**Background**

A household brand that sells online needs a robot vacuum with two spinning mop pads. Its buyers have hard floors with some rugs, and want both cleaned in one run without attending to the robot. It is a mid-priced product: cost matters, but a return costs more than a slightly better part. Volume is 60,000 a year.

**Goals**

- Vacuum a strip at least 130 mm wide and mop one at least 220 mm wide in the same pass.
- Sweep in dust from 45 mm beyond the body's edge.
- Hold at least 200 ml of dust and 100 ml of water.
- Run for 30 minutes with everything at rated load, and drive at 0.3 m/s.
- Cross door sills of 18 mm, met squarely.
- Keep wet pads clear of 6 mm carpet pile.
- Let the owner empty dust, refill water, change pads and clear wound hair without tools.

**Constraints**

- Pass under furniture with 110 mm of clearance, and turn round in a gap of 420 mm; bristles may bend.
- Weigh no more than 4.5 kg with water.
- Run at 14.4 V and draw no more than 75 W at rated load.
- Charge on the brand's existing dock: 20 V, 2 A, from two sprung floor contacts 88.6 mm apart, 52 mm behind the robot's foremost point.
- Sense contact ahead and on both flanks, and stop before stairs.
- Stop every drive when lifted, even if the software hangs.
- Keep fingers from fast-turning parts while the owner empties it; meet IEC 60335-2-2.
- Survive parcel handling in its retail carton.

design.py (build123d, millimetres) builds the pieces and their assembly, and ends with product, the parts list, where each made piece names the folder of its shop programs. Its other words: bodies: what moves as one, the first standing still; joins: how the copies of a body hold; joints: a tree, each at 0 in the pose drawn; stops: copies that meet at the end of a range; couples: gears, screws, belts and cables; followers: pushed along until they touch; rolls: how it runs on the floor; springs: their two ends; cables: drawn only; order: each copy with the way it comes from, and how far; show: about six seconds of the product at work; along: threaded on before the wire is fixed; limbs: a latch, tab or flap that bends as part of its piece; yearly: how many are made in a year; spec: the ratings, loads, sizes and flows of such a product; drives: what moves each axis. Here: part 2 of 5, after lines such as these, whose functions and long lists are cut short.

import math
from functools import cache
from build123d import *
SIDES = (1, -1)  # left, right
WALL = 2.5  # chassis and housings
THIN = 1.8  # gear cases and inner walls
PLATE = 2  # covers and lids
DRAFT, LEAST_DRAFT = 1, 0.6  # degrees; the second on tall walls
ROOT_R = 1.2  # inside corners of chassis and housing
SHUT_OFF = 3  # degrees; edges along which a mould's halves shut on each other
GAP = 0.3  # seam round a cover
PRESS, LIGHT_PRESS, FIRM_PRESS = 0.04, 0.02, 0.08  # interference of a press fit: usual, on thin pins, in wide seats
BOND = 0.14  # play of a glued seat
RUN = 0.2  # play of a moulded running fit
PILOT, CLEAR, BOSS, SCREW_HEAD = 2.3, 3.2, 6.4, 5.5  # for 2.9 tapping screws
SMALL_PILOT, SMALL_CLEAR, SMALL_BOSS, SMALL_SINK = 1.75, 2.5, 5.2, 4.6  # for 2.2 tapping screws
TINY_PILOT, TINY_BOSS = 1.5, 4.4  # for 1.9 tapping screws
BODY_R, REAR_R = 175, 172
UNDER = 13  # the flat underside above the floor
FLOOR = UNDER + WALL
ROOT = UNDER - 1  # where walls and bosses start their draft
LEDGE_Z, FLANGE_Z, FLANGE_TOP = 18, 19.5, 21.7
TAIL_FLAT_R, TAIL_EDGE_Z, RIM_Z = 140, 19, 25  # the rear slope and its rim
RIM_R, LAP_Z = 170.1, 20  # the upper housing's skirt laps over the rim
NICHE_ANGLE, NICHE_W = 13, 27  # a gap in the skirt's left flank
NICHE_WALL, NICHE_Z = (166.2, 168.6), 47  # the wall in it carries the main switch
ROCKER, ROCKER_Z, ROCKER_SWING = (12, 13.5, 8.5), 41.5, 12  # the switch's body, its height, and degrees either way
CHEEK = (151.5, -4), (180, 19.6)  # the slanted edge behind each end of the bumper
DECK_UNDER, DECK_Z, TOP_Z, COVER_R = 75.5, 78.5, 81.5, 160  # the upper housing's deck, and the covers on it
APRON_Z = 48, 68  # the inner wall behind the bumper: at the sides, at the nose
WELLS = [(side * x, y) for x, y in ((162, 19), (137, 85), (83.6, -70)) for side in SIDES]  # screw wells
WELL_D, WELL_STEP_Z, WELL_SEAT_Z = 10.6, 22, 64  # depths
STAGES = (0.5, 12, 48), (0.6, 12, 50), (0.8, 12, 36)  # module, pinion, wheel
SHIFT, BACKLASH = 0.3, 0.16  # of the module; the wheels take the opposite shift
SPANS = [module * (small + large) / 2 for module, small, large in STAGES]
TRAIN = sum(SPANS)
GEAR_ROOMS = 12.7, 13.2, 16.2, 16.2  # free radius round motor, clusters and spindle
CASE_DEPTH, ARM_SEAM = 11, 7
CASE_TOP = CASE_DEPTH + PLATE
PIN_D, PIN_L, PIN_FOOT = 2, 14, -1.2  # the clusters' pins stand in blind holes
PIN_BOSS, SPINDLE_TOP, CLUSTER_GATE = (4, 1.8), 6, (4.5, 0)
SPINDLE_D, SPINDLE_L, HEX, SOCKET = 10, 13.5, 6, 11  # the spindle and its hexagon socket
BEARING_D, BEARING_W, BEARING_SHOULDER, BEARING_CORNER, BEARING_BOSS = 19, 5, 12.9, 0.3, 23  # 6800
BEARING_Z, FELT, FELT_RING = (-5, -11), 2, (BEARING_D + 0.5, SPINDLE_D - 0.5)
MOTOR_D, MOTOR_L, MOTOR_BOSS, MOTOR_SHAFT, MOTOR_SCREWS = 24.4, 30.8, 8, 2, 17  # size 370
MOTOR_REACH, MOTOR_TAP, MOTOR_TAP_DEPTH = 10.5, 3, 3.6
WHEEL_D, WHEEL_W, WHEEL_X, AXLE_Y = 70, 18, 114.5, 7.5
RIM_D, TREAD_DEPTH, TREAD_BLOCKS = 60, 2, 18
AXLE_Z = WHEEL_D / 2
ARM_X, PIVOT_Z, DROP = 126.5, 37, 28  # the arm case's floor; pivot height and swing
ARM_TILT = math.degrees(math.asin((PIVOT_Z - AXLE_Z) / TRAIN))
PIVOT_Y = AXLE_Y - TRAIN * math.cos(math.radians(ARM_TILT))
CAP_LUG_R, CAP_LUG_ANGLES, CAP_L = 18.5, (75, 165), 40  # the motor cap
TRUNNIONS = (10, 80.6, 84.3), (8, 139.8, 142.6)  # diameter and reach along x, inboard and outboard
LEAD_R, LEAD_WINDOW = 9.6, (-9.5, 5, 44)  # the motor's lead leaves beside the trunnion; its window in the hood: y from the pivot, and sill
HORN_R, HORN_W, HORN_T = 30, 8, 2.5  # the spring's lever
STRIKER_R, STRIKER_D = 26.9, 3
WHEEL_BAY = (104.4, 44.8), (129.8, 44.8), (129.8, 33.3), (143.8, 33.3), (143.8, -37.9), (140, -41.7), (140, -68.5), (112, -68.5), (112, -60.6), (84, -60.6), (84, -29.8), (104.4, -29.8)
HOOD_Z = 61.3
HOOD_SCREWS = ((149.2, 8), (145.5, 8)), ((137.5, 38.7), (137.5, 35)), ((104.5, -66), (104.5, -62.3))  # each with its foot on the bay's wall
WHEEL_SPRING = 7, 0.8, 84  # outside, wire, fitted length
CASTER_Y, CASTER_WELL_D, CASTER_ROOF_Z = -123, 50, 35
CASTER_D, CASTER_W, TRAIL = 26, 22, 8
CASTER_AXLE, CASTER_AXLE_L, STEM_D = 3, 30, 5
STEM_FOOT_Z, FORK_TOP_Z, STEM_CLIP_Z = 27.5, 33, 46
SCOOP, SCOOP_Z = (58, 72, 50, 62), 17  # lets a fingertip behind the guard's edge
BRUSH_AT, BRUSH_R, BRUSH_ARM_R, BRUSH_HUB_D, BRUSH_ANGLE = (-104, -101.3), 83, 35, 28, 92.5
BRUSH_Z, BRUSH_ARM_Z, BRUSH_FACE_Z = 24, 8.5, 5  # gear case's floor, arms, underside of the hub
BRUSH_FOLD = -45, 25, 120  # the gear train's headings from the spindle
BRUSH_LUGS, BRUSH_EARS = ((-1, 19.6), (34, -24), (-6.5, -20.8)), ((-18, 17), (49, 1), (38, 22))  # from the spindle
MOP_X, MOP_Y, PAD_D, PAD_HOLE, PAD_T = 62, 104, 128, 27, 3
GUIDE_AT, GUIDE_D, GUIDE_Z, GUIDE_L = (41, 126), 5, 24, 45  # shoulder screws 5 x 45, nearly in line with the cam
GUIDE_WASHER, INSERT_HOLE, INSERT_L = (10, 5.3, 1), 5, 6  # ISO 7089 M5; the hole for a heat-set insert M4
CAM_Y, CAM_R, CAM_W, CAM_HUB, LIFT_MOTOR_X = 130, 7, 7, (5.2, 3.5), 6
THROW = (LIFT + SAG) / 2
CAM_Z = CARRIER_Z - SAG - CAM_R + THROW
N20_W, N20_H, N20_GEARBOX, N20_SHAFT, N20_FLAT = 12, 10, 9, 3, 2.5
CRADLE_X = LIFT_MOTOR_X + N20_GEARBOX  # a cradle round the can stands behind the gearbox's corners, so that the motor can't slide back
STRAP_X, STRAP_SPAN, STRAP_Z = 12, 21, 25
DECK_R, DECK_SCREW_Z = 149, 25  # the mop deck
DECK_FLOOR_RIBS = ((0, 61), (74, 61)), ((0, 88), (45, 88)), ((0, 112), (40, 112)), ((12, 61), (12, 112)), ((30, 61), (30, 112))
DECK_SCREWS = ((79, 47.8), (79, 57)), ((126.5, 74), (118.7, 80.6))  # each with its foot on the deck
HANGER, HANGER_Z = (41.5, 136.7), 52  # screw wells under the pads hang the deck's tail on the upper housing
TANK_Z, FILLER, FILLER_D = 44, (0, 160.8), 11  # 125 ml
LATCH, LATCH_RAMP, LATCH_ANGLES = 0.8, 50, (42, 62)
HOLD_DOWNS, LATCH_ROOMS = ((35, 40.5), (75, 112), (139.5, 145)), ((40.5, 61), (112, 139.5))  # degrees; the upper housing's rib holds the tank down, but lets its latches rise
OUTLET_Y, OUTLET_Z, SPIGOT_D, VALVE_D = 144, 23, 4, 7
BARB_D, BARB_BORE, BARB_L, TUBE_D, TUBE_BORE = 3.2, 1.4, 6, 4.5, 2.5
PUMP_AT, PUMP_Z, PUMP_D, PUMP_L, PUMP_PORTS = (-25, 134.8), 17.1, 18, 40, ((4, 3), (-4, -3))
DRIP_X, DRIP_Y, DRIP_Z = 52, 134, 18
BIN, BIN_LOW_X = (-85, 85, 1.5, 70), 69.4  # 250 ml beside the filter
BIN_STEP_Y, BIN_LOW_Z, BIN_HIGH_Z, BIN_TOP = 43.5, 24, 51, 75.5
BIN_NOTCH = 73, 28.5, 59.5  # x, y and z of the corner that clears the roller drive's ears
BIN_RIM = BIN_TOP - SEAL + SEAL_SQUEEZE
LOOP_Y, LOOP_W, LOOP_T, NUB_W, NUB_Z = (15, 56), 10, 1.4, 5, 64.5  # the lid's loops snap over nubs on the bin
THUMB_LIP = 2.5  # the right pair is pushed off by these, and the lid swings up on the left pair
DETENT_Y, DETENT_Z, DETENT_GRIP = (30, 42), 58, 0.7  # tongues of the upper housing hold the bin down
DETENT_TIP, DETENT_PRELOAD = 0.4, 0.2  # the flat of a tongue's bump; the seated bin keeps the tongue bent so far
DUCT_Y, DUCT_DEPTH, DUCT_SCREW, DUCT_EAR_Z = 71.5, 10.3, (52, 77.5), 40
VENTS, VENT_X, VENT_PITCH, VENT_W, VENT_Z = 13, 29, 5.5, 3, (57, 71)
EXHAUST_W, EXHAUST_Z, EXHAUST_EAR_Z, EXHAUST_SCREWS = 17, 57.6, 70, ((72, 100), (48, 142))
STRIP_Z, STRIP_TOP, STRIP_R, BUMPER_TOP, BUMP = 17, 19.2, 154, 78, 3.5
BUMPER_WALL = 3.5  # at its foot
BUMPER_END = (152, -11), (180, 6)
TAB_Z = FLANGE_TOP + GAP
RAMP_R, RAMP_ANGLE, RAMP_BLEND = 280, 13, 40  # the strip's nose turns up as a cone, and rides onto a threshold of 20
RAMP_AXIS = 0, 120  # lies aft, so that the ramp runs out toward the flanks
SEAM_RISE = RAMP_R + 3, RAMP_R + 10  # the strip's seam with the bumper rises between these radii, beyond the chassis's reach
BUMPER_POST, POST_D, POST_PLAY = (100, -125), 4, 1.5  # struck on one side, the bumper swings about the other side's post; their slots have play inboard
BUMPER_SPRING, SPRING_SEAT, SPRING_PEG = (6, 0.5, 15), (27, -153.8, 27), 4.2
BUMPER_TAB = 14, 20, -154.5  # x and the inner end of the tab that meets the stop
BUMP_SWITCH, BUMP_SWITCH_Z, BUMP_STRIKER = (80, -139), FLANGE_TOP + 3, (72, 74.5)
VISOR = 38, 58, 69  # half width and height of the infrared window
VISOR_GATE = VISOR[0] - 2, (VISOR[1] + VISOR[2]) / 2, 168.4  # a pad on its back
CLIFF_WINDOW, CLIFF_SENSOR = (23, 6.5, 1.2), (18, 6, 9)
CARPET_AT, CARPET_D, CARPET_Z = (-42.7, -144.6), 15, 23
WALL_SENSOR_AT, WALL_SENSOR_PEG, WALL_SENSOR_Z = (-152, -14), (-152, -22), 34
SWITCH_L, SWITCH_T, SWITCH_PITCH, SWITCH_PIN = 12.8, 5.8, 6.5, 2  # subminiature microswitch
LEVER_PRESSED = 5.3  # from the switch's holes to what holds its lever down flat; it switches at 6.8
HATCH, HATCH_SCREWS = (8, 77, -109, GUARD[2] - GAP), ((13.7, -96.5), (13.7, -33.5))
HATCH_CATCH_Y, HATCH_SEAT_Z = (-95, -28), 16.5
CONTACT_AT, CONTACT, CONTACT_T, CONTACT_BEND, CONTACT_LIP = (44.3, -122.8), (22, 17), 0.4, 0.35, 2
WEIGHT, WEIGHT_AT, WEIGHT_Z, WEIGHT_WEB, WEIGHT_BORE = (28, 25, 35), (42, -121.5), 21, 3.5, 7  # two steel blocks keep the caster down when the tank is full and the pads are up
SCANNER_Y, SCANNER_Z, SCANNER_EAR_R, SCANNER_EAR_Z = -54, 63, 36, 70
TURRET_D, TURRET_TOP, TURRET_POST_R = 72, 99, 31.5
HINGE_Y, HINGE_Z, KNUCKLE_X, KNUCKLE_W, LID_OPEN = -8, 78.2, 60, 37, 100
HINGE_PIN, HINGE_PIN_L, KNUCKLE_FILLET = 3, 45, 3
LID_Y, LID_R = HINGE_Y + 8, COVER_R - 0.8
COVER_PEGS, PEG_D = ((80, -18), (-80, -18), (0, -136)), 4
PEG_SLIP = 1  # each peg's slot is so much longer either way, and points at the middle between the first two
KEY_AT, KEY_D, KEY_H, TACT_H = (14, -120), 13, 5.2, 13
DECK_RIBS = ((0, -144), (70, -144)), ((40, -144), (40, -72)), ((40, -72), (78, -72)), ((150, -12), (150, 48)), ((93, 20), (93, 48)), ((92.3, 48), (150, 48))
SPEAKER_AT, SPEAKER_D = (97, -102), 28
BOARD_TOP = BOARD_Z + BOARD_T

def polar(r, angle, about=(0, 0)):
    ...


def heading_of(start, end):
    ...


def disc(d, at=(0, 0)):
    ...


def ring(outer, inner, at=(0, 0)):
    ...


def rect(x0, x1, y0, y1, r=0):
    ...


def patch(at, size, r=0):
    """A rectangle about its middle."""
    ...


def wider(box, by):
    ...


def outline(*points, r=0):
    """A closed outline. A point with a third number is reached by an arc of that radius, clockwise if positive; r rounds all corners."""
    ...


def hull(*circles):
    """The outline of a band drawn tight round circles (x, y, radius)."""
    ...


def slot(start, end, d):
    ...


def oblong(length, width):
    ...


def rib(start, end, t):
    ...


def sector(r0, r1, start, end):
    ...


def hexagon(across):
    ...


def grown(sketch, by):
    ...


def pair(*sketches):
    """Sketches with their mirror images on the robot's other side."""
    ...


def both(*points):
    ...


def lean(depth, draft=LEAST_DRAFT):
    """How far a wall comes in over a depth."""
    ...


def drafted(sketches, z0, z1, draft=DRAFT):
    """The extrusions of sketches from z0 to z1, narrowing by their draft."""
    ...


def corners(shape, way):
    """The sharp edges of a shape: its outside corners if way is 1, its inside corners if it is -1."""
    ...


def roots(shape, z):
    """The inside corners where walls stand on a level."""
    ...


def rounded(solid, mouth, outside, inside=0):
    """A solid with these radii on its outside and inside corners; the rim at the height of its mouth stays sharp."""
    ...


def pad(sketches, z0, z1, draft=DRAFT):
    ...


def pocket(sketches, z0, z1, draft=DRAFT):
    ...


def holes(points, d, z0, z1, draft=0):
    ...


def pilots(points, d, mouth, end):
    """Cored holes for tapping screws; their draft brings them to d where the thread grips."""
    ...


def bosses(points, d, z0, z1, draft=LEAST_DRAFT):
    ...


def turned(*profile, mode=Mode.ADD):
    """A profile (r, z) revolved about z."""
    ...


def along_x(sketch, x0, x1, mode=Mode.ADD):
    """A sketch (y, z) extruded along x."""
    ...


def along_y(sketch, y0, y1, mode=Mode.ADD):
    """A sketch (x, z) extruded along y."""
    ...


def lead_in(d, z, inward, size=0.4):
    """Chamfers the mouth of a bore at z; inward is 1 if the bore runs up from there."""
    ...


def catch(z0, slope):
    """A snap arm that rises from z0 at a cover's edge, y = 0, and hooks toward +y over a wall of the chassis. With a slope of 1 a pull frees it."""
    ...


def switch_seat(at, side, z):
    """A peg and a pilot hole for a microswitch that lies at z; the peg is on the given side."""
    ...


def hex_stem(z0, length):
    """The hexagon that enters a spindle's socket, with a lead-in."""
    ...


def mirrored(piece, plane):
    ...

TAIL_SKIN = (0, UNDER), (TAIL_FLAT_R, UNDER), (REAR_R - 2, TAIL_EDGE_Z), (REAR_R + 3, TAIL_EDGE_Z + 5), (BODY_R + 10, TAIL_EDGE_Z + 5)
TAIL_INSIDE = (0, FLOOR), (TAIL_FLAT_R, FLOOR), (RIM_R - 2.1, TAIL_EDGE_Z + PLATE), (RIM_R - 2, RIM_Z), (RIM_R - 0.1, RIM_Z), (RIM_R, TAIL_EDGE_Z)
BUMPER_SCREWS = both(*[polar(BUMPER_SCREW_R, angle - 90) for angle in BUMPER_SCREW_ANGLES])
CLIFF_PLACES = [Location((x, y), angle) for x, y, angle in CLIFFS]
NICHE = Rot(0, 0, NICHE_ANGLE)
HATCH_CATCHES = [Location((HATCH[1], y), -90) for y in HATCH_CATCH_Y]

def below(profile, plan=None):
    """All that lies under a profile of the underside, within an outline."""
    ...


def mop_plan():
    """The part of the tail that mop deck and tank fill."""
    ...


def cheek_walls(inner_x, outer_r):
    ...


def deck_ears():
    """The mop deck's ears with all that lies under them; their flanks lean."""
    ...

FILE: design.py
@cache
def make_mop_deck():
    plan = grown(mop_plan(), -GAP)
    guides, drips, outlet = both(GUIDE_AT), both((DRIP_X, DRIP_Y)), (0, OUTLET_Y)
    straps = [(STRAP_X, CAM_Y + way * STRAP_SPAN / 2) for way in SIDES]
    barb_z = OUTLET_Z + 3
    with BuildPart() as deck:
        add(below(TAIL_INSIDE, plan & disc(2 * DECK_R - 2)))
        pad(ring(2 * DECK_R, 2 * DECK_R - 5) & grown(plan, 0.01), ROOT, TANK_Z, LEAST_DRAFT)  # the tank hangs on this wall
        fillet(corners(deck.part, -1).filter_by(GeomType.CIRCLE).filter_by(lambda edge: edge.radius < DECK_R - 2), ROOT_R)
        pad(pair(sector(DECK_R - 1, DECK_R + 0.7, 51, 53)), ROOT, TANK_Z, LEAST_DRAFT)  # and its latches draw it against these ribs
        bosses(guides, 2 * INSERT_HOLE, ROOT, GUIDE_Z)
        pad(pair(rect(*wider(SCOOP, PLATE)) & plan), ROOT, SCOOP_Z + PLATE)
        bosses(both(DUCT_SCREW), BOSS, ROOT, DUCT_EAR_Z)
        bosses(straps, SMALL_BOSS, ROOT, STRAP_Z)
        pad([patch((LIFT_MOTOR_X + x, CAM_Y), (2, N20_W)) for x in (1.5, 19)], ROOT, CAM_Z - N20_H / 2)
        pad(rect(CRADLE_X, CRADLE_X + 2, CAM_Y - N20_W / 2 - 1.5, CAM_Y + N20_W / 2 + 1.5), ROOT, STRAP_Z - GAP)
        along_x(disc(N20_W + RUN, (CAM_Y, CAM_Z)) & patch((CAM_Y, CAM_Z), (N20_W + 1, N20_H)), CRADLE_X, CRADLE_X + 2, Mode.SUBTRACT)
        pad(rect(-CAM_W / 2 - CAM_HUB[1], -CAM_W / 2 - GAP, CAM_Y - 5, CAM_Y + 5), ROOT, CAM_Z, LEAST_DRAFT)  # the saddle of the cam's hub
        along_x(disc(CAM_HUB[0] + RUN, (CAM_Y, CAM_Z)), -CAM_W - 1, 0, Mode.SUBTRACT)
        pad(rect(-CAM_W / 2, CAM_W / 2, CAM_Y - CAM_R - 4, CAM_Y - CAM_R + lean(CAM_Z - THROW - ROOT)), ROOT, CAM_Z - THROW + 1.5, LEAST_DRAFT)  # the cam homes on this stop
        bosses(both(HANGER), SMALL_SINK + 3.8, ROOT, HANGER_Z + PLATE)
        pad(pair(rib(HANGER, polar(DECK_R - 1.4, heading_of((0, 0), HANGER)), SMALL_SINK + 3.4)), ROOT, TANK_Z - 1, LEAST_DRAFT)
        bosses([PUMP_AT], PUMP_D + 4.4, FLOOR - 1, PUMP_Z + 10)
        holes([PUMP_AT], PUMP_D + 0.3, PUMP_Z + 10, PUMP_Z + 2.8, DRAFT)  # the pump's socket: lead-in, seat and shoulder
        holes([PUMP_AT], PUMP_D, PUMP_Z + 2.8, PUMP_Z)
        holes([PUMP_AT], PUMP_D - 3, PUMP_Z, FLOOR, 3)
        pad(patch((0, OUTLET_Y + 0.7), (4.4, 5.6), 1), ROOT, barb_z, LEAST_DRAFT)
        bosses([outlet], BARB_D, barb_z - 1, barb_z + BARB_L)
        bosses(drips, BARB_D + 2, ROOT, DRIP_Z)
        bosses(drips, BARB_D, DRIP_Z - 1, DRIP_Z + BARB_L)
        along_y(disc(SPIGOT_D, (0, OUTLET_Z)), DECK_R - 1.5, DECK_R + 7)  # opens the tank's valve
        pad(pair(*[rib(*ends, 1.6) for ends in DECK_FLOOR_RIBS]), FLOOR - 1, FLOOR + 2.5)
        posts = drafted(grown(plan, lean(DECK_SCREW_Z + PLATE - UNDER)), DECK_SCREW_Z + PLATE, ROOT, LEAST_DRAFT)[0] + drafted(disc(2 * BODY_R), DECK_SCREW_Z, DECK_SCREW_Z + PLATE, 0)[0]
        add([ear & posts for ear in deck_ears()])  # ears on posts, that lie on the chassis's bosses
        holes(both(*[at for at, foot in DECK_SCREWS]), CLEAR, DECK_SCREW_Z, DECK_SCREW_Z + PLATE)
        add(below(TAIL_SKIN), mode=Mode.SUBTRACT)
        holes(both((MOP_X, MOP_Y)), BEARING_BOSS + 1.5, ROOT, FLOOR + 1)
        holes(both(HANGER), SMALL_SINK + 1.2, ROOT, HANGER_Z, LEAST_DRAFT)
        holes(both(HANGER), SMALL_CLEAR, HANGER_Z, HANGER_Z + PLATE)
        holes(guides, INSERT_HOLE - PRESS, GUIDE_Z, GUIDE_Z - INSERT_L)  # the inserts' knurls, 0.4 larger, melt into the wall
        holes(guides, INSERT_HOLE - 0.6, GUIDE_Z - INSERT_L, FLOOR - 0.5, LEAST_DRAFT)
        pocket(pair(rect(*SCOOP, 2)), ROOT, SCOOP_Z)
        pilots(both(DUCT_SCREW), PILOT, DUCT_EAR_Z, FLOOR + 1.5)
        pilots(straps, SMALL_PILOT, STRAP_Z, FLOOR)
        holes(drips, BARB_BORE, ROOT, DRIP_Z + BARB_L)
        holes([outlet], BARB_BORE, barb_z + BARB_L, OUTLET_Z - 1.5)
        along_y(disc(BARB_BORE + 0.4, (0, OUTLET_Z)), OUTLET_Y - 1, DECK_R + 7, Mode.SUBTRACT)
    return deck.part


def hinge_grooves():
    """Half seats that shut in the lid's pins, in the deck and in the top cover."""
    r, half = HINGE_PIN / 2 + 0.03, HINGE_PIN_L / 2 + 0.1
    for x in (KNUCKLE_X, -KNUCKLE_X):
        along_x(disc(2 * r, (HINGE_Y, HINGE_Z)) + rect(HINGE_Y - r, HINGE_Y + r, HINGE_Z, DECK_Z), x - half, x + half, Mode.SUBTRACT)


def vent_slots():
    return Sketch(pair(*[slot((x, VENT_Z[0] + VENT_W / 2), (x, VENT_Z[1] - VENT_W / 2), VENT_W) for x in (VENT_X + VENT_PITCH * k for k in range(VENTS))]))


def detent_section():
    """A tongue beside the bin; the bump at its foot has a 45 degree ramp above and below."""
    root, z = BIN[1] + 0.4, DETENT_Z
    face, back = root - lean(DECK_Z - z), root + 2.1 - lean(DECK_Z - z)
    tip = BIN[1] - lean(BIN_TOP - z) - DETENT_GRIP
    ramp = face - tip
    return outline((root, DECK_Z), (face, z + ramp), (tip, z), (tip, z - DETENT_TIP), (face, z - DETENT_TIP - ramp), (back - lean(2), z - DETENT_TIP - ramp), (root + 2.1, DECK_Z))


SCANNER_SCREWS = [polar(SCANNER_EAR_R, angle, (0, SCANNER_Y)) for angle in (90, 200, 340)]
TURRET_POSTS = [polar(TURRET_POST_R, angle) for angle in (45, 135, 225, 315)]
SKIRT_Z = TANK_Z + PLATE + GAP


def niche():
    return drafted(NICHE * patch((REAR_R, 0), (10, NICHE_W + 0.4)), LAP_Z, NICHE_Z + GAP, SHUT_OFF)[0]


def bumper_room():
    """All that lies ahead of the skirt's ends, which lean, and under the rim."""
    (x0, y0), (x1, y1) = CHEEK[0], polar(70, heading_of(*CHEEK), CHEEK[0])
    return drafted(outline((-x1, -200), (x1, -200), (x1, y1), (x0, y0), (-x0, y0), (-x1, y1)), LAP_Z, DECK_Z, SHUT_OFF)[0]

@cache
def make_upper_housing():
    top_r = REAR_R - 0.6
    with BuildPart() as housing:
        turned((0, DECK_UNDER), (COVER_R + 2.5, DECK_UNDER), (COVER_R + 2.6, DECK_Z), (top_r - WALL - 1, DECK_Z), (top_r - WALL, DECK_Z - 1, 1), (REAR_R - WALL, RIM_Z), (RIM_R + RUN, RIM_Z),
               (RIM_R + GAP, LAP_Z), (REAR_R, LAP_Z), (top_r, TOP_Z - 3), (top_r - 3, TOP_Z, -3), (0, TOP_Z))
        fillet(roots(housing.part, DECK_Z), ROOT_R)
        pad([sector(DECK_R - 0.4, DECK_R + 2, *ends) for ends in ((HOLD_DOWNS[0][0], LATCH_ROOMS[0][1]), (HOLD_DOWNS[1][0], HOLD_DOWNS[2][1]))], DECK_UNDER + 1, TANK_Z + PLATE + 0.15, LEAST_DRAFT)  # the exhaust spreads behind this rib to the vents
        pad(rect(*wider(BIN, 2.5), 7.5) - rect(-50, 50, BIN[3] - 5, 100) - rect(-100, 100, BIN[2] + 7, BIN[3] - 7), DECK_Z - 1, BIN_NOTCH[2], LEAST_DRAFT)  # guides the bin
        pad(sector(COVER_R, COVER_R + 2.4, -176, -4), DECK_UNDER + 1, APRON_Z[0], LEAST_DRAFT)
        fillet(roots(housing.part, DECK_UNDER).filter_by(lambda edge: math.hypot(edge.center().X, edge.center().Y) < COVER_R + 1), ROOT_R)
        pocket(sector(COVER_R - 1, COVER_R + 4, -125, -55), APRON_Z[0], APRON_Z[1], LEAST_DRAFT)
        pocket(rect(*wider(BIN, 0.5), 5.5), DECK_UNDER, BIN_NOTCH[2], -LEAST_DRAFT)
        add(bumper_room() - drafted(disc(2 * COVER_R + 10), 0, TOP_Z, 0)[0], mode=Mode.SUBTRACT)
        pocket(ring(400, 2 * COVER_R + 8) & mop_plan(), 0, SKIRT_Z, 0)  # the tank's bay
        add(niche(), mode=Mode.SUBTRACT)
        add(along_y(vent_slots(), MOP_Y, BODY_R, Mode.PRIVATE) - drafted(disc(2 * REAR_R - 10), 0, TOP_Z, 0)[0], mode=Mode.SUBTRACT)
        pad(cheek_walls(157, REAR_R - 1), DECK_Z + 0.5, RIM_Z, LEAST_DRAFT)
        pad(pair(*[rib(polar(DECK_R + 1, angle), polar(top_r - 1.2, angle), 1.5) for angle in (NICHE_ANGLE, 22, 38, 46, 86)]), DECK_Z + 0.5, VENT_Z[0], LEAST_DRAFT)  # gussets
        pad(NICHE * patch((NICHE_WALL[0] - 5, 0), (8, 2.2)), DECK_Z + 0.5, ROCKER_Z + ROCKER[2] / 2 + RUN, LEAST_DRAFT)  # keeps the main switch in its slot
        pocket([sector(DECK_R - 1, DECK_R + 3, *ends) for ends in LATCH_ROOMS], TANK_Z, TANK_Z + PLATE + LATCH + 0.6, 0)
        turned((0, DECK_Z), (COVER_R - 0.4, DECK_Z), (COVER_R + 0.4, DECK_Z + 0.8), (COVER_R + 0.5, TOP_Z), (0, TOP_Z), mode=Mode.SUBTRACT)  # top cover and lid lie in this recess
        pad(pair(*[rib(*ends, 1.5) for ends in DECK_RIBS]), DECK_UNDER + 1, DECK_UNDER - 5.5, LEAST_DRAFT)
        bosses(EXHAUST_SCREWS, SMALL_BOSS, DECK_UNDER + 1, EXHAUST_EAR_Z)
        pilots(EXHAUST_SCREWS, SMALL_PILOT, EXHAUST_EAR_Z, DECK_UNDER + 0.8)
        bosses(WELLS[:4], BOSS, DECK_Z, WELL_SEAT_Z + PLATE)
        bosses(WELLS[4:], BOSS, DECK_Z - 1, WELL_SEAT_Z + PLATE)
        pilots(WELLS, PILOT, WELL_SEAT_Z + PLATE, DECK_UNDER + 0.4)
        pocket([rect(*wider(BIN, 0.4), 5.4), *pair(*[rect(BIN[1], BIN[1] + LOOP_T + THUMB_LIP + 0.6, y - LOOP_W / 2 - 0.5, y + LOOP_W / 2 + 0.5) for y in LOOP_Y])], DECK_UNDER, DECK_Z, 0)
        pad(pair(rect(36, 38, BIN[2] - 1.5, BIN[2] - 0.1)), DECK_Z, BIN_RIM - 4, LEAST_DRAFT)  # keep the bin against its gasket
        tongue = along_y(detent_section(), *DETENT_Y, Mode.PRIVATE) & drafted(rect(0, 100, *DETENT_Y), DECK_Z, 40, SHUT_OFF)[0]
        add([tongue, tongue.mirror(Plane.YZ)])
        bosses(both(HANGER), SMALL_BOSS + 0.8, DECK_UNDER + 1, HANGER_Z + PLATE)
        pilots(both(HANGER), SMALL_PILOT, HANGER_Z + PLATE, DECK_UNDER - 2)
        pad(ring(5.4, 2.4, (PUMP_AT[0] - 3, PUMP_AT[1] + 4)), DECK_UNDER + 1, PUMP_Z + PUMP_L + RUN, LEAST_DRAFT)  # keeps the pump in its socket
        pocket(rect(-14, 14, COVER_R - 12, COVER_R - 1, 4), DECK_Z, DECK_Z - 1.5, 0)  # lets a finger under the lid
        holes([(0, SCANNER_Y)], 57, DECK_UNDER, DECK_Z)
        bosses(SCANNER_SCREWS, SMALL_BOSS, DECK_Z - 1, SCANNER_EAR_Z)
        pilots(SCANNER_SCREWS, SMALL_PILOT, SCANNER_EAR_Z, DECK_UNDER + 0.4)
        holes([(x, y + SCANNER_Y) for x, y in TURRET_POSTS], SMALL_CLEAR, DECK_UNDER, DECK_Z)
        holes(both(KEY_AT), KEY_D + 3, DECK_UNDER, DECK_Z)
        pocket([Location(at, heading_of(at, (0, COVER_PEGS[0][1]))) * oblong(PEG_D + 2 * PEG_SLIP, PEG_D) for at in COVER_PEGS], DECK_UNDER, DECK_Z, 0)
        pad(ring(SPEAKER_D + 3.4, SPEAKER_D + 0.4, SPEAKER_AT), DECK_Z - 1, DECK_UNDER - 2)
        holes([SPEAKER_AT], SPEAKER_D - 4, DECK_UNDER, DECK_Z)
        pocket(pair(rect(KNUCKLE_X - KNUCKLE_W / 2 - GAP, KNUCKLE_X + KNUCKLE_W / 2 + GAP, HINGE_Y - 3.8, LID_Y - 1.3)), DECK_UNDER - ROOT_R, DECK_Z, 0)
        hinge_grooves()
    return housing.part


def speaker_holes():
    return [SPEAKER_AT] + [polar(r, 360 * k / count, SPEAKER_AT) for r, count in ((5, 6), (10, 12)) for k in range(count)]


@cache
def make_top_cover():
    stop_y = HINGE_Y - (TOP_Z - HINGE_Z) * math.tan(math.radians(LID_OPEN / 2))  # the open lid leans on this edge
    with BuildPart() as cover:
        pad(disc(2 * LID_R) & rect(-200, 200, -200, LID_Y - 0.8), DECK_Z, TOP_Z, 0)
        bosses([(0, SCANNER_Y)], TURRET_D + 1, TOP_Z - 1, TOP_Z + 4, 3)
        holes([(0, SCANNER_Y)], TURRET_D - 3, DECK_Z, TOP_Z + 4, LEAST_DRAFT)
        holes(both(KEY_AT), KEY_D + 2 * GAP, DECK_Z, TOP_Z)
        holes(speaker_holes(), 2.5, DECK_Z, TOP_Z)
        pocket(pair(rect(KNUCKLE_X - KNUCKLE_W / 2 - GAP, KNUCKLE_X + KNUCKLE_W / 2 + GAP, stop_y, LID_Y)), DECK_Z, TOP_Z, 0)
        pocket(pair(patch((KNUCKLE_X, LID_Y), (KNUCKLE_W + 2 * (KNUCKLE_FILLET + GAP), 2 * KNUCKLE_FILLET + 3))), DECK_Z, TOP_Z, 0)
        pad([ring(PEG_D - RUN, 1.6, at) for at in COVER_PEGS], DECK_Z, DECK_UNDER + 0.2, 0)  # locate the cover, which is taped down
        hinge_grooves()
    return cover.part


@cache
def make_lid():
    r = TOP_Z - HINGE_Z
    with BuildPart() as lid:
        pad(disc(2 * LID_R) & rect(-200, 200, LID_Y, 200), DECK_Z, TOP_Z, 0)
        pocket(slot((-12, COVER_R + 2), (12, COVER_R + 2), 14), DECK_Z, TOP_Z, 0)  # finger notch
        pocket(disc(2 * LID_R - 20) & rect(-200, 200, LID_Y + 25, 200), DECK_Z, TOP_Z - PLATE, 30)
        knuckle = disc(2 * r, (HINGE_Y, HINGE_Z)) + outline((HINGE_Y, TOP_Z), (HINGE_Y, HINGE_Z - 1), (LID_Y - 2, DECK_Z), (LID_Y + 1, DECK_Z), (LID_Y + 1, TOP_Z))
        reach = KNUCKLE_W / 2 + KNUCKLE_FILLET
        root = rect(KNUCKLE_X - reach, KNUCKLE_X + reach, LID_Y - KNUCKLE_FILLET, LID_Y + 1) - [disc(2 * KNUCKLE_FILLET, (KNUCKLE_X + way * reach, LID_Y - KNUCKLE_FILLET)) for way in SIDES]
        pad(pair(root), DECK_Z, TOP_Z, 0)  # rounds the knuckles into the plate
        for x in (KNUCKLE_X, -KNUCKLE_X):
            along_x(knuckle - disc(HINGE_PIN + RUN, (HINGE_Y, HINGE_Z)), x - KNUCKLE_W / 2, x + KNUCKLE_W / 2)
    return lid.part


@cache
def make_turret_cap():
    r, top = TURRET_D / 2, TURRET_TOP - DECK_Z
    with BuildPart() as cap:
        turned((0, top), (r - 3, top), (r - 0.05, top - 3, 3), (r, top - 5), (r - THIN, top - 5), (r - THIN - 0.05, top - 3), (r - 3, top - THIN, -1.2), (0, top - THIN))
        bosses(TURRET_POSTS, SMALL_BOSS + 0.2, top - 1, 0)
        pilots(TURRET_POSTS, SMALL_PILOT, 0, top - 2 * THIN)
    return cap.part


@cache
def make_key():
    top = TOP_Z + 0.4 - BOARD_TOP
    with BuildPart() as key:
        pad(disc(KEY_D), top - 4, top)
        fillet(key.edges().group_by(Axis.Z)[-1], 0.8)
        pad(disc(KEY_D + 2.2), top - KEY_H, top - 4)  # the top cover traps this flange
        holes([(0, 0)], KEY_D - 2.6, top - KEY_H, top - 1.4, DRAFT)
        bosses([(0, 0)], 6, top - 1, TACT_H - 3)
        holes([(0, 0)], 3.5 - PRESS, TACT_H - 3, TACT_H)
        holes([(0, 0)], 2.4, TACT_H, top - 1.4, DRAFT)
    return key.part


def bumper_plan():
    (x0, y0), (x1, y1) = BUMPER_END
    return outline((-x1, -200), (x1, -200), (x1, y1), (x0, y0), (-x0, y0), (-x1, y1))


def under_seam():
    """All that lies under the seam between the bumper and its strip."""
    start, end = SEAM_RISE
    return Pos(RAMP_AXIS) * below(((0, STRIP_TOP), (start, STRIP_TOP), (end, TAB_Z), (end + 50, TAB_Z)))


def under_strip():
    """All that lies under the strip: it is level, and runs into a ramp at the nose."""
    run = RAMP_BLEND * math.tan(math.radians(RAMP_ANGLE / 2))
    blend, tip = [polar(length, RAMP_ANGLE, (RAMP_R, STRIP_Z)) for length in (run, 20)]
    return Pos(RAMP_AXIS) * below(((0, STRIP_Z), (RAMP_R - run, STRIP_Z), (*blend, -RAMP_BLEND), tip))


def visor_band(grow):
    """The outline of the bumper's infrared window, seen from the front."""
    half, z0, z1 = VISOR
    return rect(-half - grow, half + grow, z0 - grow, z1 + grow, 3 + grow)


def wall_sensor_port():
    return patch((WALL_SENSOR_AT[1] - 9, WALL_SENSOR_Z + 4), (20, 8), 3)


@cache
def make_bumper():
    inner = BODY_R - BUMPER_WALL
    taper = lean(BUMPER_TOP - TAB_Z)
    x, y, z = SPRING_SEAT
    seat_y = y - BUMPER_SPRING[2]
    with BuildPart() as bumper:
        turned((inner + 0.5, STRIP_TOP), (BODY_R, STRIP_TOP), (BODY_R, TAB_Z), (BODY_R - taper, BUMPER_TOP - 0.7), (BODY_R - taper - 0.7, BUMPER_TOP), (inner + taper, BUMPER_TOP), (inner, TAB_Z), (inner + 0.4, TAB_Z))
        add(drafted(bumper_plan(), STRIP_Z, TOP_Z, LEAST_DRAFT), mode=Mode.INTERSECT)
        add(under_seam(), mode=Mode.SUBTRACT)
        inside = disc(2 * inner + 2)
        pad([(disc(SMALL_BOSS + 0.4, at) + rib(at, (1.1 * at[0], 1.1 * at[1]), 2)) & inside for at in BUMPER_SCREWS], TAB_Z, TAB_Z + 9)
        pilots(BUMPER_SCREWS, SMALL_PILOT, TAB_Z, TAB_Z + 9)
        pad(pair(rect(*BUMPER_TAB, -200) & inside, sector(STRIP_R + 1.5, inner + 1, -34.5, -31)), TAB_Z, TAB_Z + PLATE)  # ride on the chassis's flange
        pad(pair(rect(x - 4, x + 4, -200, seat_y) & inside), TAB_Z, z + 4, 0)
        along_y(Sketch(pair(disc(SPRING_PEG, (x, z)))), seat_y - 0.5, seat_y + 3.5)
        pad(pair(rect(*BUMP_STRIKER, -200, BUMP_SWITCH[1] - LEVER_PRESSED - BUMP) & inside), TAB_Z, BUMP_SWITCH_Z + SWITCH_T, LEAST_DRAFT)
        along_y(visor_band(0), -200, -150, Mode.SUBTRACT)
        along_x(wall_sensor_port(), -200, -160, Mode.SUBTRACT)
    return bumper.part


@cache
def make_visor():
    """Stands with its face up: z is the robot's -y."""
    with BuildPart() as visor:
        pad(visor_band(-BOND / 2), 150, 200, 0)
        along_y(ring(2 * BODY_R - 1, 2 * BODY_R - 4.4), 0, TOP_Z, Mode.INTERSECT)
        bosses([VISOR_GATE[:2]], 2.5, VISOR_GATE[2] + 1.5, VISOR_GATE[2], 0)  # takes the gate, clear of the glued edge
    return visor.part


@cache
def make_bumper_strip():
    top = STRIP_TOP
    with BuildPart() as strip:
        turned((STRIP_R, TAB_Z), (STRIP_R, top), (STRIP_R + 0.1, STRIP_Z + 0.5), (STRIP_R + 0.6, STRIP_Z), (BODY_R, STRIP_Z), (BODY_R, TAB_Z))
        add(under_strip(), mode=Mode.SUBTRACT)
        lower_edges = corners(strip.part, 1).filter_by_position(Axis.Z, UNDER, TAB_Z - 1)
        fillet(lower_edges.filter_by(lambda edge: math.hypot(edge.center().X, edge.center().Y) > BODY_R - 1), 1.6)
        add(under_seam(), mode=Mode.INTERSECT)
        add(drafted(bumper_plan(), UNDER, TOP_Z, 0), mode=Mode.INTERSECT)
        notches = [CLIFF_PLACES[0] * rect(-19, 19, -11, 12, 8), *pair(CLIFF_PLACES[1] * rect(-21.5, 18.5, -10.5, 12, 7), disc(27, (CARPET_AT[0], CARPET_AT[1] - 1))), disc(42, (BRUSH_AT[0], BRUSH_AT[1] - 0.5))]
        pocket(notches, UNDER, TAB_Z, 0)
        bosses(BUMPER_SCREWS, 6.8, top - 1, TAB_Z)
        holes(BUMPER_SCREWS, SMALL_SINK, STRIP_Z, TAB_Z - PLATE)
        holes(BUMPER_SCREWS, SMALL_CLEAR, STRIP_Z, TAB_Z)
        bosses(both(BUMPER_POST), POST_D, top - 1, FLANGE_TOP, 0)
    return strip.part


@cache
def make_hatch():
    with BuildPart() as hatch:
        pad(rect(*HATCH, 6) + rect(*HATCH[:2], -30, HATCH[3]), UNDER, UNDER + PLATE, 0)
        holes([(0, CASTER_Y)], CASTER_WELL_D, UNDER, UNDER + PLATE)
        bosses(HATCH_SCREWS, 7, UNDER + 1, HATCH_SEAT_Z)
        holes(HATCH_SCREWS, SMALL_SINK + 0.2, UNDER, HATCH_SEAT_Z - 1.5)
        holes(HATCH_SCREWS, SMALL_CLEAR, UNDER, HATCH_SEAT_Z)
        with Locations(*HATCH_CATCHES):
            catch(UNDER + 1, 0)
    return hatch.part


def contact_section(folded):
    """Half of a charging pad's section; its lips are folded outward after fitting."""
    half, t, r, lip_z = CONTACT[0] / 2, CONTACT_T, CONTACT_BEND, WALL + 0.1
    start = (0, -t), (half - r - t, -t), (half, r, -r - t)
    end = (half - t, r), (half - t - r, 0, r), (0, 0)
    if not folded:
        top = lip_z - r + math.pi / 2 * (r + t / 2) + CONTACT_LIP - r
        return outline(*start, (half, top), (half - t, top), *end)
    return outline(*start, (half, lip_z - r), (half + r, lip_z, r), (half + CONTACT_LIP, lip_z), (half + CONTACT_LIP, lip_z + t), (half + r, lip_z + t), (half - t, lip_z - r, -r - t), *end)


def make_charging_pad(folded=True):
    with BuildPart() as contact:
        along_y(contact_section(folded), -CONTACT[1] / 2, CONTACT[1] / 2)
        mirror(about=Plane.YZ)
    return contact.part


DRILL_POINT = math.tan(math.radians(90 - 118 / 2))
WEIGHT_BORE_Z = WEIGHT_WEB + (WEIGHT_BORE - SCREW_HEAD) / 2 * DRILL_POINT  # the rim of the screw's head seats in the drill's point


def make_counterweight():
    with BuildPart() as weight:
        pad(patch((0, 0), WEIGHT[:2]), 0, WEIGHT[2], 0)
        holes([(0, 0)], CLEAR, 0, WEIGHT[2])
        r, rise = WEIGHT_BORE / 2, WEIGHT_BORE / 2 * DRILL_POINT
        turned((0, WEIGHT_BORE_Z - rise), (r, WEIGHT_BORE_Z), (r, WEIGHT[2]), (0, WEIGHT[2]), mode=Mode.SUBTRACT)
    return weight.part


def make_cliff_window():
    length, width, t = CLIFF_WINDOW
    with BuildPart() as window:
        pad(oblong(length - BOND, width - BOND), 0, t, 0)
        with Locations((-5, 0), (5, 0)):  # lenses of emitter and receiver
            turned((0, 0), (0, -0.7), (2.4, 0, -4.5))
    return window.part


# Gears and gear cases
def gear_outline(module, teeth, shift):
    """Involute teeth, 20 degrees, one of them on +x."""
    pitch_r, pressure = module * teeth / 2, math.radians(20)
    base_r, root_r, tip_r = pitch_r * math.cos(pressure), pitch_r - module * (1.25 - shift), pitch_r + module * (1 + shift)
    thick = module * (math.pi / 2 + 2 * shift * math.tan(pressure) - BACKLASH / 2)

    def flank(r, middle, side):
        roll = math.acos(min(1, base_r / r))
        return polar(r, middle + side * math.degrees(thick / (2 * pitch_r) + math.tan(pressure) - pressure - math.tan(roll) + roll))

    start_r = base_r if base_r > root_r + 0.1 else root_r
    radii = start_r, (start_r + tip_r) / 2, tip_r
    edges = []
    for middle in (360 * k / teeth for k in range(teeth)):
        for side in SIDES:
            edges.append(Edge.make_three_point_arc(*[flank(r, middle, side) for r in radii]))
            if start_r > root_r:
                edges.append(Edge.make_line(flank(root_r, middle, side), flank(start_r, middle, side)))
        edges.append(Edge.make_line(flank(tip_r, middle, -1), flank(tip_r, middle, 1)))
        edges.append(Edge.make_line(flank(root_r, middle, 1), flank(root_r, middle + 360 / teeth, -1)))
    return Face(Wire(edges))


def pinion_teeth(stage):
    return gear_outline(STAGES[stage][0], STAGES[stage][1], SHIFT)


def wheel_teeth(stage):
    return gear_outline(STAGES[stage][0], STAGES[stage][2], -SHIFT)


def make_pinion():
    with BuildPart() as pinion:
        pad(pinion_teeth(0), 2.5, 7.5, 0)
        holes([(0, 0)], MOTOR_SHAFT - PRESS, 2.5, 7.5)
    return pinion.part


def make_first_cluster():
    with BuildPart() as cluster:
        pad(wheel_teeth(0), 2.9, 6, 0)
        pocket(ring(19.5, 6) - slot((0, 0), CLUSTER_GATE, 2), 2.9, 4.2, 3)  # a lobe takes the gate, clear of the thrust face
        pad(pinion_teeth(1), 6, CASE_DEPTH - RUN, 0)
        holes([(0, 0)], PIN_D + RUN, 0, CASE_DEPTH)
    return cluster.part


def make_second_cluster():
    with BuildPart() as cluster:
        pad(pinion_teeth(2), RUN, 6.5, 0)
        pad(wheel_teeth(1), 6.5, 10.5, 0)
        pocket(ring(24.5, 6), 10.5, 9.5, 10)
        holes([(0, 0)], PIN_BOSS[0] + 0.8, RUN, PIN_BOSS[1] + RUN, 6)
        bosses([(0, 0)], 6, 10.5, CASE_DEPTH - RUN, 10)
        holes([(0, 0)], PIN_D + RUN / 2, 0, CASE_DEPTH)
    return cluster.part


def spindle(length, socket, seats):
    """A journal for one or two 6800 bearings, with a hexagon socket in its end."""
    r = (SPINDLE_D + FIRM_PRESS) / 2
    turned((0, 1), (r + 3.2, 1), (r + 1.2, 0), (r + BEARING_CORNER, 0), (r, -BEARING_CORNER, -BEARING_CORNER), (r, BEARING_Z[seats - 1]), (r - 0.07, 0.5 - length), (r - 0.5, -length), (0, -length))
    pocket(hexagon(HEX), -length, socket - length, LEAST_DRAFT)


def make_spindle_gear():
    with BuildPart() as gear:
        pad(wheel_teeth(2), 0.5, SPINDLE_TOP, 0)
        spindle(SPINDLE_L, SOCKET, 2)
        add(rounded(drafted(ring(22.5, 7), SPINDLE_TOP, 2.6, 3)[0], SPINDLE_TOP, PLATE / 2), mode=Mode.SUBTRACT)
        pilots([(0, 0)], PILOT, SOCKET - SPINDLE_L, SPINDLE_TOP)
    return gear.part


STRAIGHT_TRAIN = [(sum(SPANS[:k]), 0) for k in range(4)]  # motor, two clusters, spindle
BRUSH_TRAIN = [(0, 0)]
for span, heading in zip(SPANS[::-1], BRUSH_FOLD):
    BRUSH_TRAIN.insert(0, polar(span, heading, BRUSH_TRAIN[0]))
CAP_LUGS = [polar(CAP_LUG_R, angle) for angle in CAP_LUG_ANGLES]
ARM_LUGS = [*CAP_LUGS, (TRAIN + 19.5, 0)]
HORN_ANGLE = 90 + DROP / 2 + ARM_TILT


def gear_angles(train, spindle_angle):
    """How far each gear of a train is turned, so that its teeth mesh."""
    angles = [spindle_angle]
    for stage in (2, 1, 0):
        module, small, large = STAGES[stage]
        line = heading_of(train[stage + 1], train[stage])
        angles.insert(0, line + 180 + ((line - angles[0]) * large + 180) / small)
    return angles


def motor_screws(train):
    """Square to the line from the motor to the second cluster."""
    return [polar(MOTOR_SCREWS / 2, heading_of(train[0], train[2]) + 90 * side, train[0]) for side in SIDES]


def gear_room(train, wall=0):
    return hull(*[(*at, r + wall) for at, r in zip(train, GEAR_ROOMS)])


def case_outline(train, lugs, d=SMALL_BOSS + 0.8):
    shape = gear_room(train, THIN)
    for lug in lugs:
        shape += slot(lug, min(train, key=lambda at: math.dist(at, lug)), d)
    return shape


def bearing_boss(at, seats):
    """A boss under the floor for bearings that go in from both ends against a shoulder, and a felt ring in its mouth."""
    end = (BEARING_Z[1] if seats == 2 else BEARING_Z[0] - 1) - FELT
    with Locations(at):
        bosses([(0, 0)], BEARING_BOSS, -1, end)
        holes([(0, 0)], BEARING_D - FIRM_PRESS, 0, BEARING_Z[0])
        holes([(0, 0)], BEARING_D - FIRM_PRESS, end, BEARING_Z[0] - 1)
        holes([(0, 0)], BEARING_D - 2.5, 0, end)
        lead_in(BEARING_D, 0, -1)
        lead_in(BEARING_D, end, 1)
    fillet([edge for edge in edges().filter_by(GeomType.CIRCLE) if (edge.arc_center - Vector(*at, -PLATE)).length < 0.01 and abs(2 * edge.radius - BEARING_BOSS) < 0.1], THIN / 2)


def gear_case(train, lugs, top, lug_d=SMALL_BOSS + 0.8):
    pad(case_outline(train, lugs, lug_d), top, -PLATE)
    add(rounded(drafted(gear_room(train), top, 0)[0], top, THIN / 2), mode=Mode.SUBTRACT)
    bosses([train[1]], 5.5, -1, 2.7)
    bosses([train[2]], PIN_BOSS[0], -1, PIN_BOSS[1])
    holes(train[1:3], PIN_D - LIGHT_PRESS, PIN_FOOT, 3)
    bearing_boss(train[3], 2)


def motor_seat(train, z0, z1):
    holes([train[0]], MOTOR_BOSS + 0.1, z0, z1)
    holes(motor_screws(train), MOTOR_TAP + 0.2, z0, z1)


def pin_seats(train):
    """In a cover: blind seats of the clusters' pins, and a stud that takes the spindle's thrust."""
    bosses(train[1:3], PIN_D + 3, CASE_TOP - 0.5, CASE_TOP + 0.9)
    holes(train[1:3], PIN_D + 0.05, CASE_DEPTH, PIN_FOOT + PIN_L + 0.1)
    bosses([train[3]], 4, CASE_DEPTH + 0.5, SPINDLE_TOP + RUN)


# Wheel modules. The arm's x runs from the pivot to the axle, its z outboard.
@cache
def make_left_arm_case():
    eye = polar(HORN_R, HORN_ANGLE)
    with BuildPart() as case:
        gear_case(STRAIGHT_TRAIN, ARM_LUGS, ARM_SEAM, 7)
        motor_seat(STRAIGHT_TRAIN, -PLATE, 0)
        pad(slot((0, 0), eye, HORN_W) - gear_room(STRAIGHT_TRAIN, 0.5) - disc(PIN_D, eye), ARM_SEAM, ARM_SEAM - HORN_T, 0)
        bosses([polar(STRIKER_R, HORN_ANGLE)], STRIKER_D, ARM_SEAM - 1, -PLATE)  # presses the drop switch at the end of the swing
        pad(rect(TRAIN - 19, TRAIN - 17.5, -18.8, -17) + rect(TRAIN - 12.5, TRAIN - 10, -18.8, -17), ARM_SEAM, -PLATE, LEAST_DRAFT)  # ribs on its belly
        holes(CAP_LUGS, SMALL_CLEAR + 0.2, -PLATE, ARM_SEAM, LEAST_DRAFT)
        pilots(ARM_LUGS[2:], SMALL_PILOT, ARM_SEAM, -PLATE + 1.2)
    return case.part


@cache
def make_left_arm_cover():
    d, start, end = TRUNNIONS[1]
    fall = TRAIN - 1, TRAIN + 24  # past the second cluster the cover falls toward the tail

    def slope(z):
        return along_y(outline((fall[0], z), (fall[1], z - 4.4), (fall[1], z + 5), (fall[0], z + 5)), -30, 30, Mode.PRIVATE)

    def facet(wall):  # clears the chassis when the wheel drops
        y = wall - GEAR_ROOMS[0] - THIN
        return along_x(outline((y - 0.6, ARM_SEAM - 1), (y + 4.2, CASE_TOP + 1), (-30, CASE_TOP + 1), (-30, ARM_SEAM - 1)), -20, 18 + wall, Mode.PRIVATE)

    with BuildPart() as cover:
        pad(case_outline(STRAIGHT_TRAIN, ARM_LUGS, 7), ARM_SEAM, CASE_TOP)
        pad(rect(TRAIN - 19, TRAIN - 17.5, -18.8, -17) + rect(TRAIN - 12.5, TRAIN - 10, -18.8, -17), ARM_SEAM, CASE_TOP, LEAST_DRAFT)
        add([slope(CASE_TOP), facet(0)], mode=Mode.SUBTRACT)
        add(drafted(gear_room(STRAIGHT_TRAIN), ARM_SEAM, CASE_DEPTH)[0].cut(slope(CASE_DEPTH), facet(PLATE)), mode=Mode.SUBTRACT)
        bosses([(0, 0)], d, CASE_TOP - 1, end - ARM_X, 0)
        holes([(0, 0)], d - 3.6, CASE_DEPTH, end - ARM_X - 1.5, DRAFT)
        pin_seats(STRAIGHT_TRAIN)
        holes(ARM_LUGS, SMALL_SINK, CASE_TOP, ARM_SEAM + PLATE, DRAFT)
        holes(ARM_LUGS, SMALL_CLEAR, ARM_SEAM, CASE_TOP)
    return cover.part


def make_right_arm_case():
    return mirrored(make_left_arm_case(), Plane.XZ)


def make_right_arm_cover():
    return mirrored(make_left_arm_cover(), Plane.XZ)


def make_motor_cap():
    """Its lugs lie either side of +x, so that it serves both arms."""
    d, start, end = TRUNNIONS[0]
    lugs = [polar(CAP_LUG_R, side * (CAP_LUG_ANGLES[1] - CAP_LUG_ANGLES[0]) / 2) for side in SIDES]
    foot = -PLATE - CAP_L
    with BuildPart() as cap:
        bosses([(0, 0)], MOTOR_D + 4.6, -PLATE, foot)
        pad([disc(SMALL_BOSS, lug) + rib((0, 0), lug, 3) for lug in lugs], -PLATE, -PLATE - 8)
        holes([(0, 0)], MOTOR_D + 1.2, -PLATE, foot + THIN, LEAST_DRAFT)
        bosses([(0, 0)], d, foot + 1, start - ARM_X, 0)
        holes([(0, 0)], d - 4, start - ARM_X, foot + THIN, DRAFT)
        pocket(disc(MOTOR_D) & rect(d / 2 + GAP, MOTOR_D, -MOTOR_D, MOTOR_D), foot, foot + THIN, 0)  # the motor's lead and its plug pass here
        holes(lugs, SMALL_PILOT, -PLATE, -PLATE - 6.5)
    return cap.part


def make_wheel_hub():
    """z runs outboard from the tyre's middle."""
    half, r, web = WHEEL_W / 2, RIM_D / 2, ARM_X - SPINDLE_L - WHEEL_X
    with BuildPart() as hub:
        turned((0, web), (r - 2, web), (r - 1.8, half), (r - 0.15, half), (r, 1), (r + 1, 1), (r + 1, -1), (r, -1), (r - 0.15, -half), (r - 1.8, -half), (r - 2, web - PLATE), (0, web - PLATE))
        pad(ring(BEARING_BOSS + 4.4, BEARING_BOSS + 1.2), web - 1, half - 1)  # labyrinth round the bearing boss
        fillet(corners(hub.part, -1).filter_by(lambda edge: edge.radius < r - 1), PLATE / 2)
        pad([rib(polar(BEARING_BOSS / 2 + 1.4, 60 * k), polar(r - 1, 60 * k), 1.4) for k in range(6)], web - 1, half - 3)
        pad([rib(polar(5, 60 * k), polar(r - 1, 60 * k), 1.4) for k in range(6)] + [ring(11, 7.6)], web - 1, 1 - half)
        hex_stem(web, SOCKET - RUN)
        holes([(0, 0)], CLEAR, web - PLATE, half + 1)
    return hub.part


def make_tyre():
    half, r, rim, pitch = WHEEL_W / 2, WHEEL_D / 2, RIM_D / 2, 360 / TREAD_BLOCKS
    root = r - TREAD_DEPTH
    block = (root, 0), (r, 0.03), (r, 0.2), (r - 0.6, 0.21), (r - 0.6, 0.29), (r, 0.3), (r, 0.42), (r - 0.6, 0.43), (r - 0.6, 0.51), (r, 0.52), (r, 0.69), (root, 0.72)  # radius, part of the pitch
    with BuildPart() as tyre:
        turned((rim - 0.15, half), (root - 0.3, half), (root - 0.1, 0), (root - 0.3, -half), (rim - 0.15, -half), (rim, -1), (rim + 1, -1), (rim + 1, 1), (rim, 1))
        row = Face(Wire.make_polygon([polar(radius, (k + part) * pitch) for k in range(TREAD_BLOCKS) for radius, part in block]))
        pad(row - disc(2 * root - 2), -half, half, 0)  # ribbed blocks, in line across the tread so that a sill's edge enters between them
        turned((r + 0.1, 0.8), (r - 0.7, 0), (r + 0.1, -0.8), mode=Mode.SUBTRACT)
    return tyre.part


ARCHES = (TRUNNIONS[0][0], TRUNNIONS[0][1] + GAP, WHEEL_BAY[-2][0] + 1), (TRUNNIONS[1][0], TRUNNIONS[1][1] - 1, TRUNNIONS[1][2] - 0.1)  # the upper halves of the arm's bearings
HORN_X = ARM_X + ARM_SEAM - HORN_T / 2
HORN_EYE = polar(HORN_R, 90 + DROP / 2, (PIVOT_Y, PIVOT_Z))
SPRING_START = HORN_EYE[0] + 0.3
SPRING_POST, SPRING_POST_D, SPRING_POST_Z = (HORN_X, SPRING_START + WHEEL_SPRING[2] - 2.7), 4.6, HORN_EYE[1] + 0.7
STRIKER_Y = [polar(STRIKER_R, 90 + way * DROP / 2)[0] + PIVOT_Y for way in SIDES]  # wheel up, wheel down
DROP_SWITCH = ARM_X - 7.2, STRIKER_Y[1] + STRIKER_D / 2 + LEVER_PRESSED

def lead_window():
    """In the hood's inboard wall, wide enough for the lead's swing and for its plug."""
    return drafted(rect(TRUNNIONS[0][1], WHEEL_BAY[-2][0] + GAP, PIVOT_Y + LEAD_WINDOW[0], PIVOT_Y + LEAD_WINDOW[1]), LEAD_WINDOW[2] + RUN, HOOD_Z + 1, -SHUT_OFF)[0]


@cache
def make_left_hood():
    bay = outline(*WHEEL_BAY)
    tyre_x = WHEEL_BAY[0][0], WHEEL_X + WHEEL_W / 2 + 1.4
    swing = (HOOD_Z - PIVOT_Z) * math.tan(math.radians(DROP / 2)) + HORN_W / 2 / math.cos(math.radians(DROP / 2))

    def mudguard(wall):
        return along_x(disc(WHEEL_D + 3 + 2 * wall, (AXLE_Y, AXLE_Z)), 90, 140, Mode.PRIVATE) & drafted(rect(tyre_x[0] - wall, tyre_x[1] + wall, -25, 40), PIVOT_Z, TOP_Z, LEAST_DRAFT)[0]

    def shoulder(wall):  # room for the roller's motor
        y = WHEEL_BAY[-1][1] + THIN - 1.2 * wall
        return along_x(outline((y + 2, HOOD_Z - 16), (y + 2, HOOD_Z + 2), (y - 10, HOOD_Z + 2)), 70, WHEEL_X, Mode.PRIVATE) - drafted(rect(tyre_x[0] - THIN + wall, 140, -70, 0), PIVOT_Z, TOP_Z, LEAST_DRAFT)[0]

    with BuildPart() as hood:
        add(rounded(drafted(grown(bay, THIN), PIVOT_Z, HOOD_Z, LEAST_DRAFT)[0] - shoulder(0) + mudguard(THIN), PIVOT_Z, THIN, THIN / 2))
        for d, start, end in ARCHES:
            along_x(disc(d + 4, (PIVOT_Y, PIVOT_Z)) & rect(-100, 0, PIVOT_Z, 100), start, end)
        add(rounded(drafted(bay, PIVOT_Z, HOOD_Z - THIN, LEAST_DRAFT)[0] - shoulder(THIN) + mudguard(0), PIVOT_Z, THIN / 2, THIN), mode=Mode.SUBTRACT)
        add(lead_window(), mode=Mode.SUBTRACT)
        pad([slot(at, (0.85 * foot[0] + 0.15 * at[0], 0.85 * foot[1] + 0.15 * at[1]), BOSS) - grown(bay, 0.8) for at, foot in HOOD_SCREWS], PIVOT_Z, PIVOT_Z + PLATE, 0)
        holes([at for at, foot in HOOD_SCREWS], CLEAR, PIVOT_Z, PIVOT_Z + PLATE)
        for d, start, end in TRUNNIONS:
            along_x(disc(d + RUN, (PIVOT_Y, PIVOT_Z)), start - 1, end + 1, Mode.SUBTRACT)
        pocket(patch((HORN_X, PIVOT_Y), (HORN_T + 1, 2 * swing)), HOOD_Z - THIN - 1, HOOD_Z, 0)  # its ends stop the arm
        bosses([SPRING_POST], SPRING_POST_D, HOOD_Z - 1, SPRING_POST_Z, 0)
        holes([SPRING_POST], SMALL_PILOT, SPRING_POST_Z, HOOD_Z - THIN)
        pocket(rect(ARM_X - PLATE - 0.5, HORN_X, STRIKER_Y[0] - 2, STRIKER_Y[0] + 3.4), HOOD_Z - THIN - 1, HOOD_Z, 0)  # lets the striker through
        bosses([(DROP_SWITCH[0] - SWITCH_PITCH / 2, DROP_SWITCH[1])], TINY_BOSS, HOOD_Z - 1, HOOD_Z - 4.3)
        switch_seat(DROP_SWITCH, 1, HOOD_Z)
        pad(rect(HORN_X + 4, HORN_X + 5.4, -56, 30), HOOD_Z - 1, HOOD_Z + 7, LEAST_DRAFT)  # keeps cables off the spring
    return hood.part


def make_right_hood():
    return mirrored(make_left_hood(), Plane.YZ)


# Caster. Its origin is on the floor under the swivel.
def caster_dome(wall):
    with BuildPart() as dome:
        for z, y, half_x, half_y in ((9.5 + wall, -TRAIL, 19, 13.6), (16 + wall / 2, -3.4, 21.8, 18.9), (24, -0.5, 23.1, 22.6), (FORK_TOP_Z - 1, 0, 23.4, 23.4)):
            with BuildSketch(Plane.XY.offset(z)):
                with Locations((0, y)):
                    Ellipse(half_x + 0.01 - wall, half_y - wall)
        loft()
    return dome.part


def make_caster_fork():
    axle, neck = (-TRAIL, CASTER_D / 2), CASTER_AXLE / 2 - 0.22

    def arch(wall):
        r, half = CASTER_D / 2 + 1 + wall, CASTER_W / 2 + 0.8 + wall
        return along_x(hull((*axle, r), (axle[0], 0, r + 0.3)) + rect(-30, axle[0], 0, axle[1] + 9.5 + wall), -20, 20, Mode.PRIVATE) & drafted(rect(-half, half, -40, 40), 0, 40, LEAST_DRAFT)[0]

    with BuildPart() as fork:
        add(caster_dome(0))
        kept = [arch(THIN), *drafted(disc(STEM_D + 7), 15, STEM_FOOT_Z + PLATE), *drafted(patch((0, axle[0]), (60, 6.6)), 0, axle[1] + 3.3)]
        add(caster_dome(THIN).cut(*kept), mode=Mode.SUBTRACT)
        bosses([(0, 0)], STEM_D + 4.4, STEM_FOOT_Z, FORK_TOP_Z)
        add(arch(0), mode=Mode.SUBTRACT)
        fillet(corners(fork.part, -1), THIN / 2)
        ribs = drafted([rect(x - 0.7, x + 0.7, 7, 30) for x in (-9, 0, 9)], 24, 9)
        skin = Pos(0, 0, -0.8) * caster_dome(0) - caster_dome(THIN / 2)
        add([piece & skin for piece in ribs])
        holes([(0, 0)], STEM_D + 3.4, 15, STEM_FOOT_Z, LEAST_DRAFT)
        holes([(0, 0)], STEM_D - PRESS, 15, FORK_TOP_Z)
        throat = outline((axle[0] - 2, 8), (axle[0] + 2, 8), (axle[0] + neck, axle[1] - 1.3), (axle[0] + neck, axle[1]), (axle[0] - neck, axle[1]), (axle[0] - neck, axle[1] - 1.3))
        along_x(throat + disc(CASTER_AXLE + 0.02, axle), -CASTER_AXLE_L / 2 - RUN, CASTER_AXLE_L / 2 + RUN, Mode.SUBTRACT)  # the axle snaps in from below
    return fork.part


def make_caster_roller():
    half, r = CASTER_W / 2, CASTER_D / 2
    with BuildPart() as roller:
        turned((0, -half), (r - 2.6, -half), (r - 2.6, half, -24.6), (0, half))
        for side in SIDES:
            pocket(ring(2 * r - 8, CASTER_AXLE + 3.6), side * half, side * 1, DRAFT)
            holes([(0, 0)], CASTER_AXLE + 2 * RUN, side * half, 0, LEAST_DRAFT)
    return roller.part


STEM_HEAD, STEM_L, STEM_GROOVE = (8, 1.5), STEM_CLIP_Z + 2.5 - STEM_FOOT_Z, (4, STEM_CLIP_Z + RUN - STEM_FOOT_Z, 0.75)  # groove for DIN 6799 4


def stem_profile():
    r, head = STEM_D / 2, STEM_HEAD[0] / 2
    return (0, -STEM_HEAD[1]), (head - 0.4, -STEM_HEAD[1]), (head, 0.4 - STEM_HEAD[1]), (head, 0), (r, 0), (r, STEM_L - 0.4), (r - 0.4, STEM_L), (0, STEM_L)


def make_caster_stem():
    d, z, width = STEM_GROOVE
    with BuildPart() as stem:
        turned(*stem_profile())
        pocket(ring(STEM_D + 1, d), z, z + width, 0)
    return stem.part


# Side brush
@cache
def make_brush_case():
    with BuildPart() as case:
        gear_case(BRUSH_TRAIN, BRUSH_LUGS, CASE_DEPTH)
        pilots(BRUSH_LUGS, SMALL_PILOT, CASE_DEPTH, -PLATE + 1.2)
    return case.part


@cache
def make_brush_cover():
    with BuildPart() as cover:
        pad(case_outline(BRUSH_TRAIN, BRUSH_LUGS + BRUSH_EARS, 7), CASE_DEPTH, CASE_TOP, 0)
        motor_seat(BRUSH_TRAIN, CASE_DEPTH, CASE_TOP)
        pin_seats(BRUSH_TRAIN)
        holes(BRUSH_LUGS, SMALL_CLEAR, CASE_DEPTH, CASE_TOP)
        holes(BRUSH_EARS, CLEAR, CASE_DEPTH, CASE_TOP)
    return cover.part


TUFT_ROOT = 2.5, 6  # diameter, depth
BRUSH_WEB_Z = BRUSH_Z - SPINDLE_L
MAGNET_D, MAGNET_H = 5, 4
KEEPER_REACH = SOCKET - MAGNET_H - 1.9  # a screw in the stem of brush or mop holder holds on to the magnet in the spindle
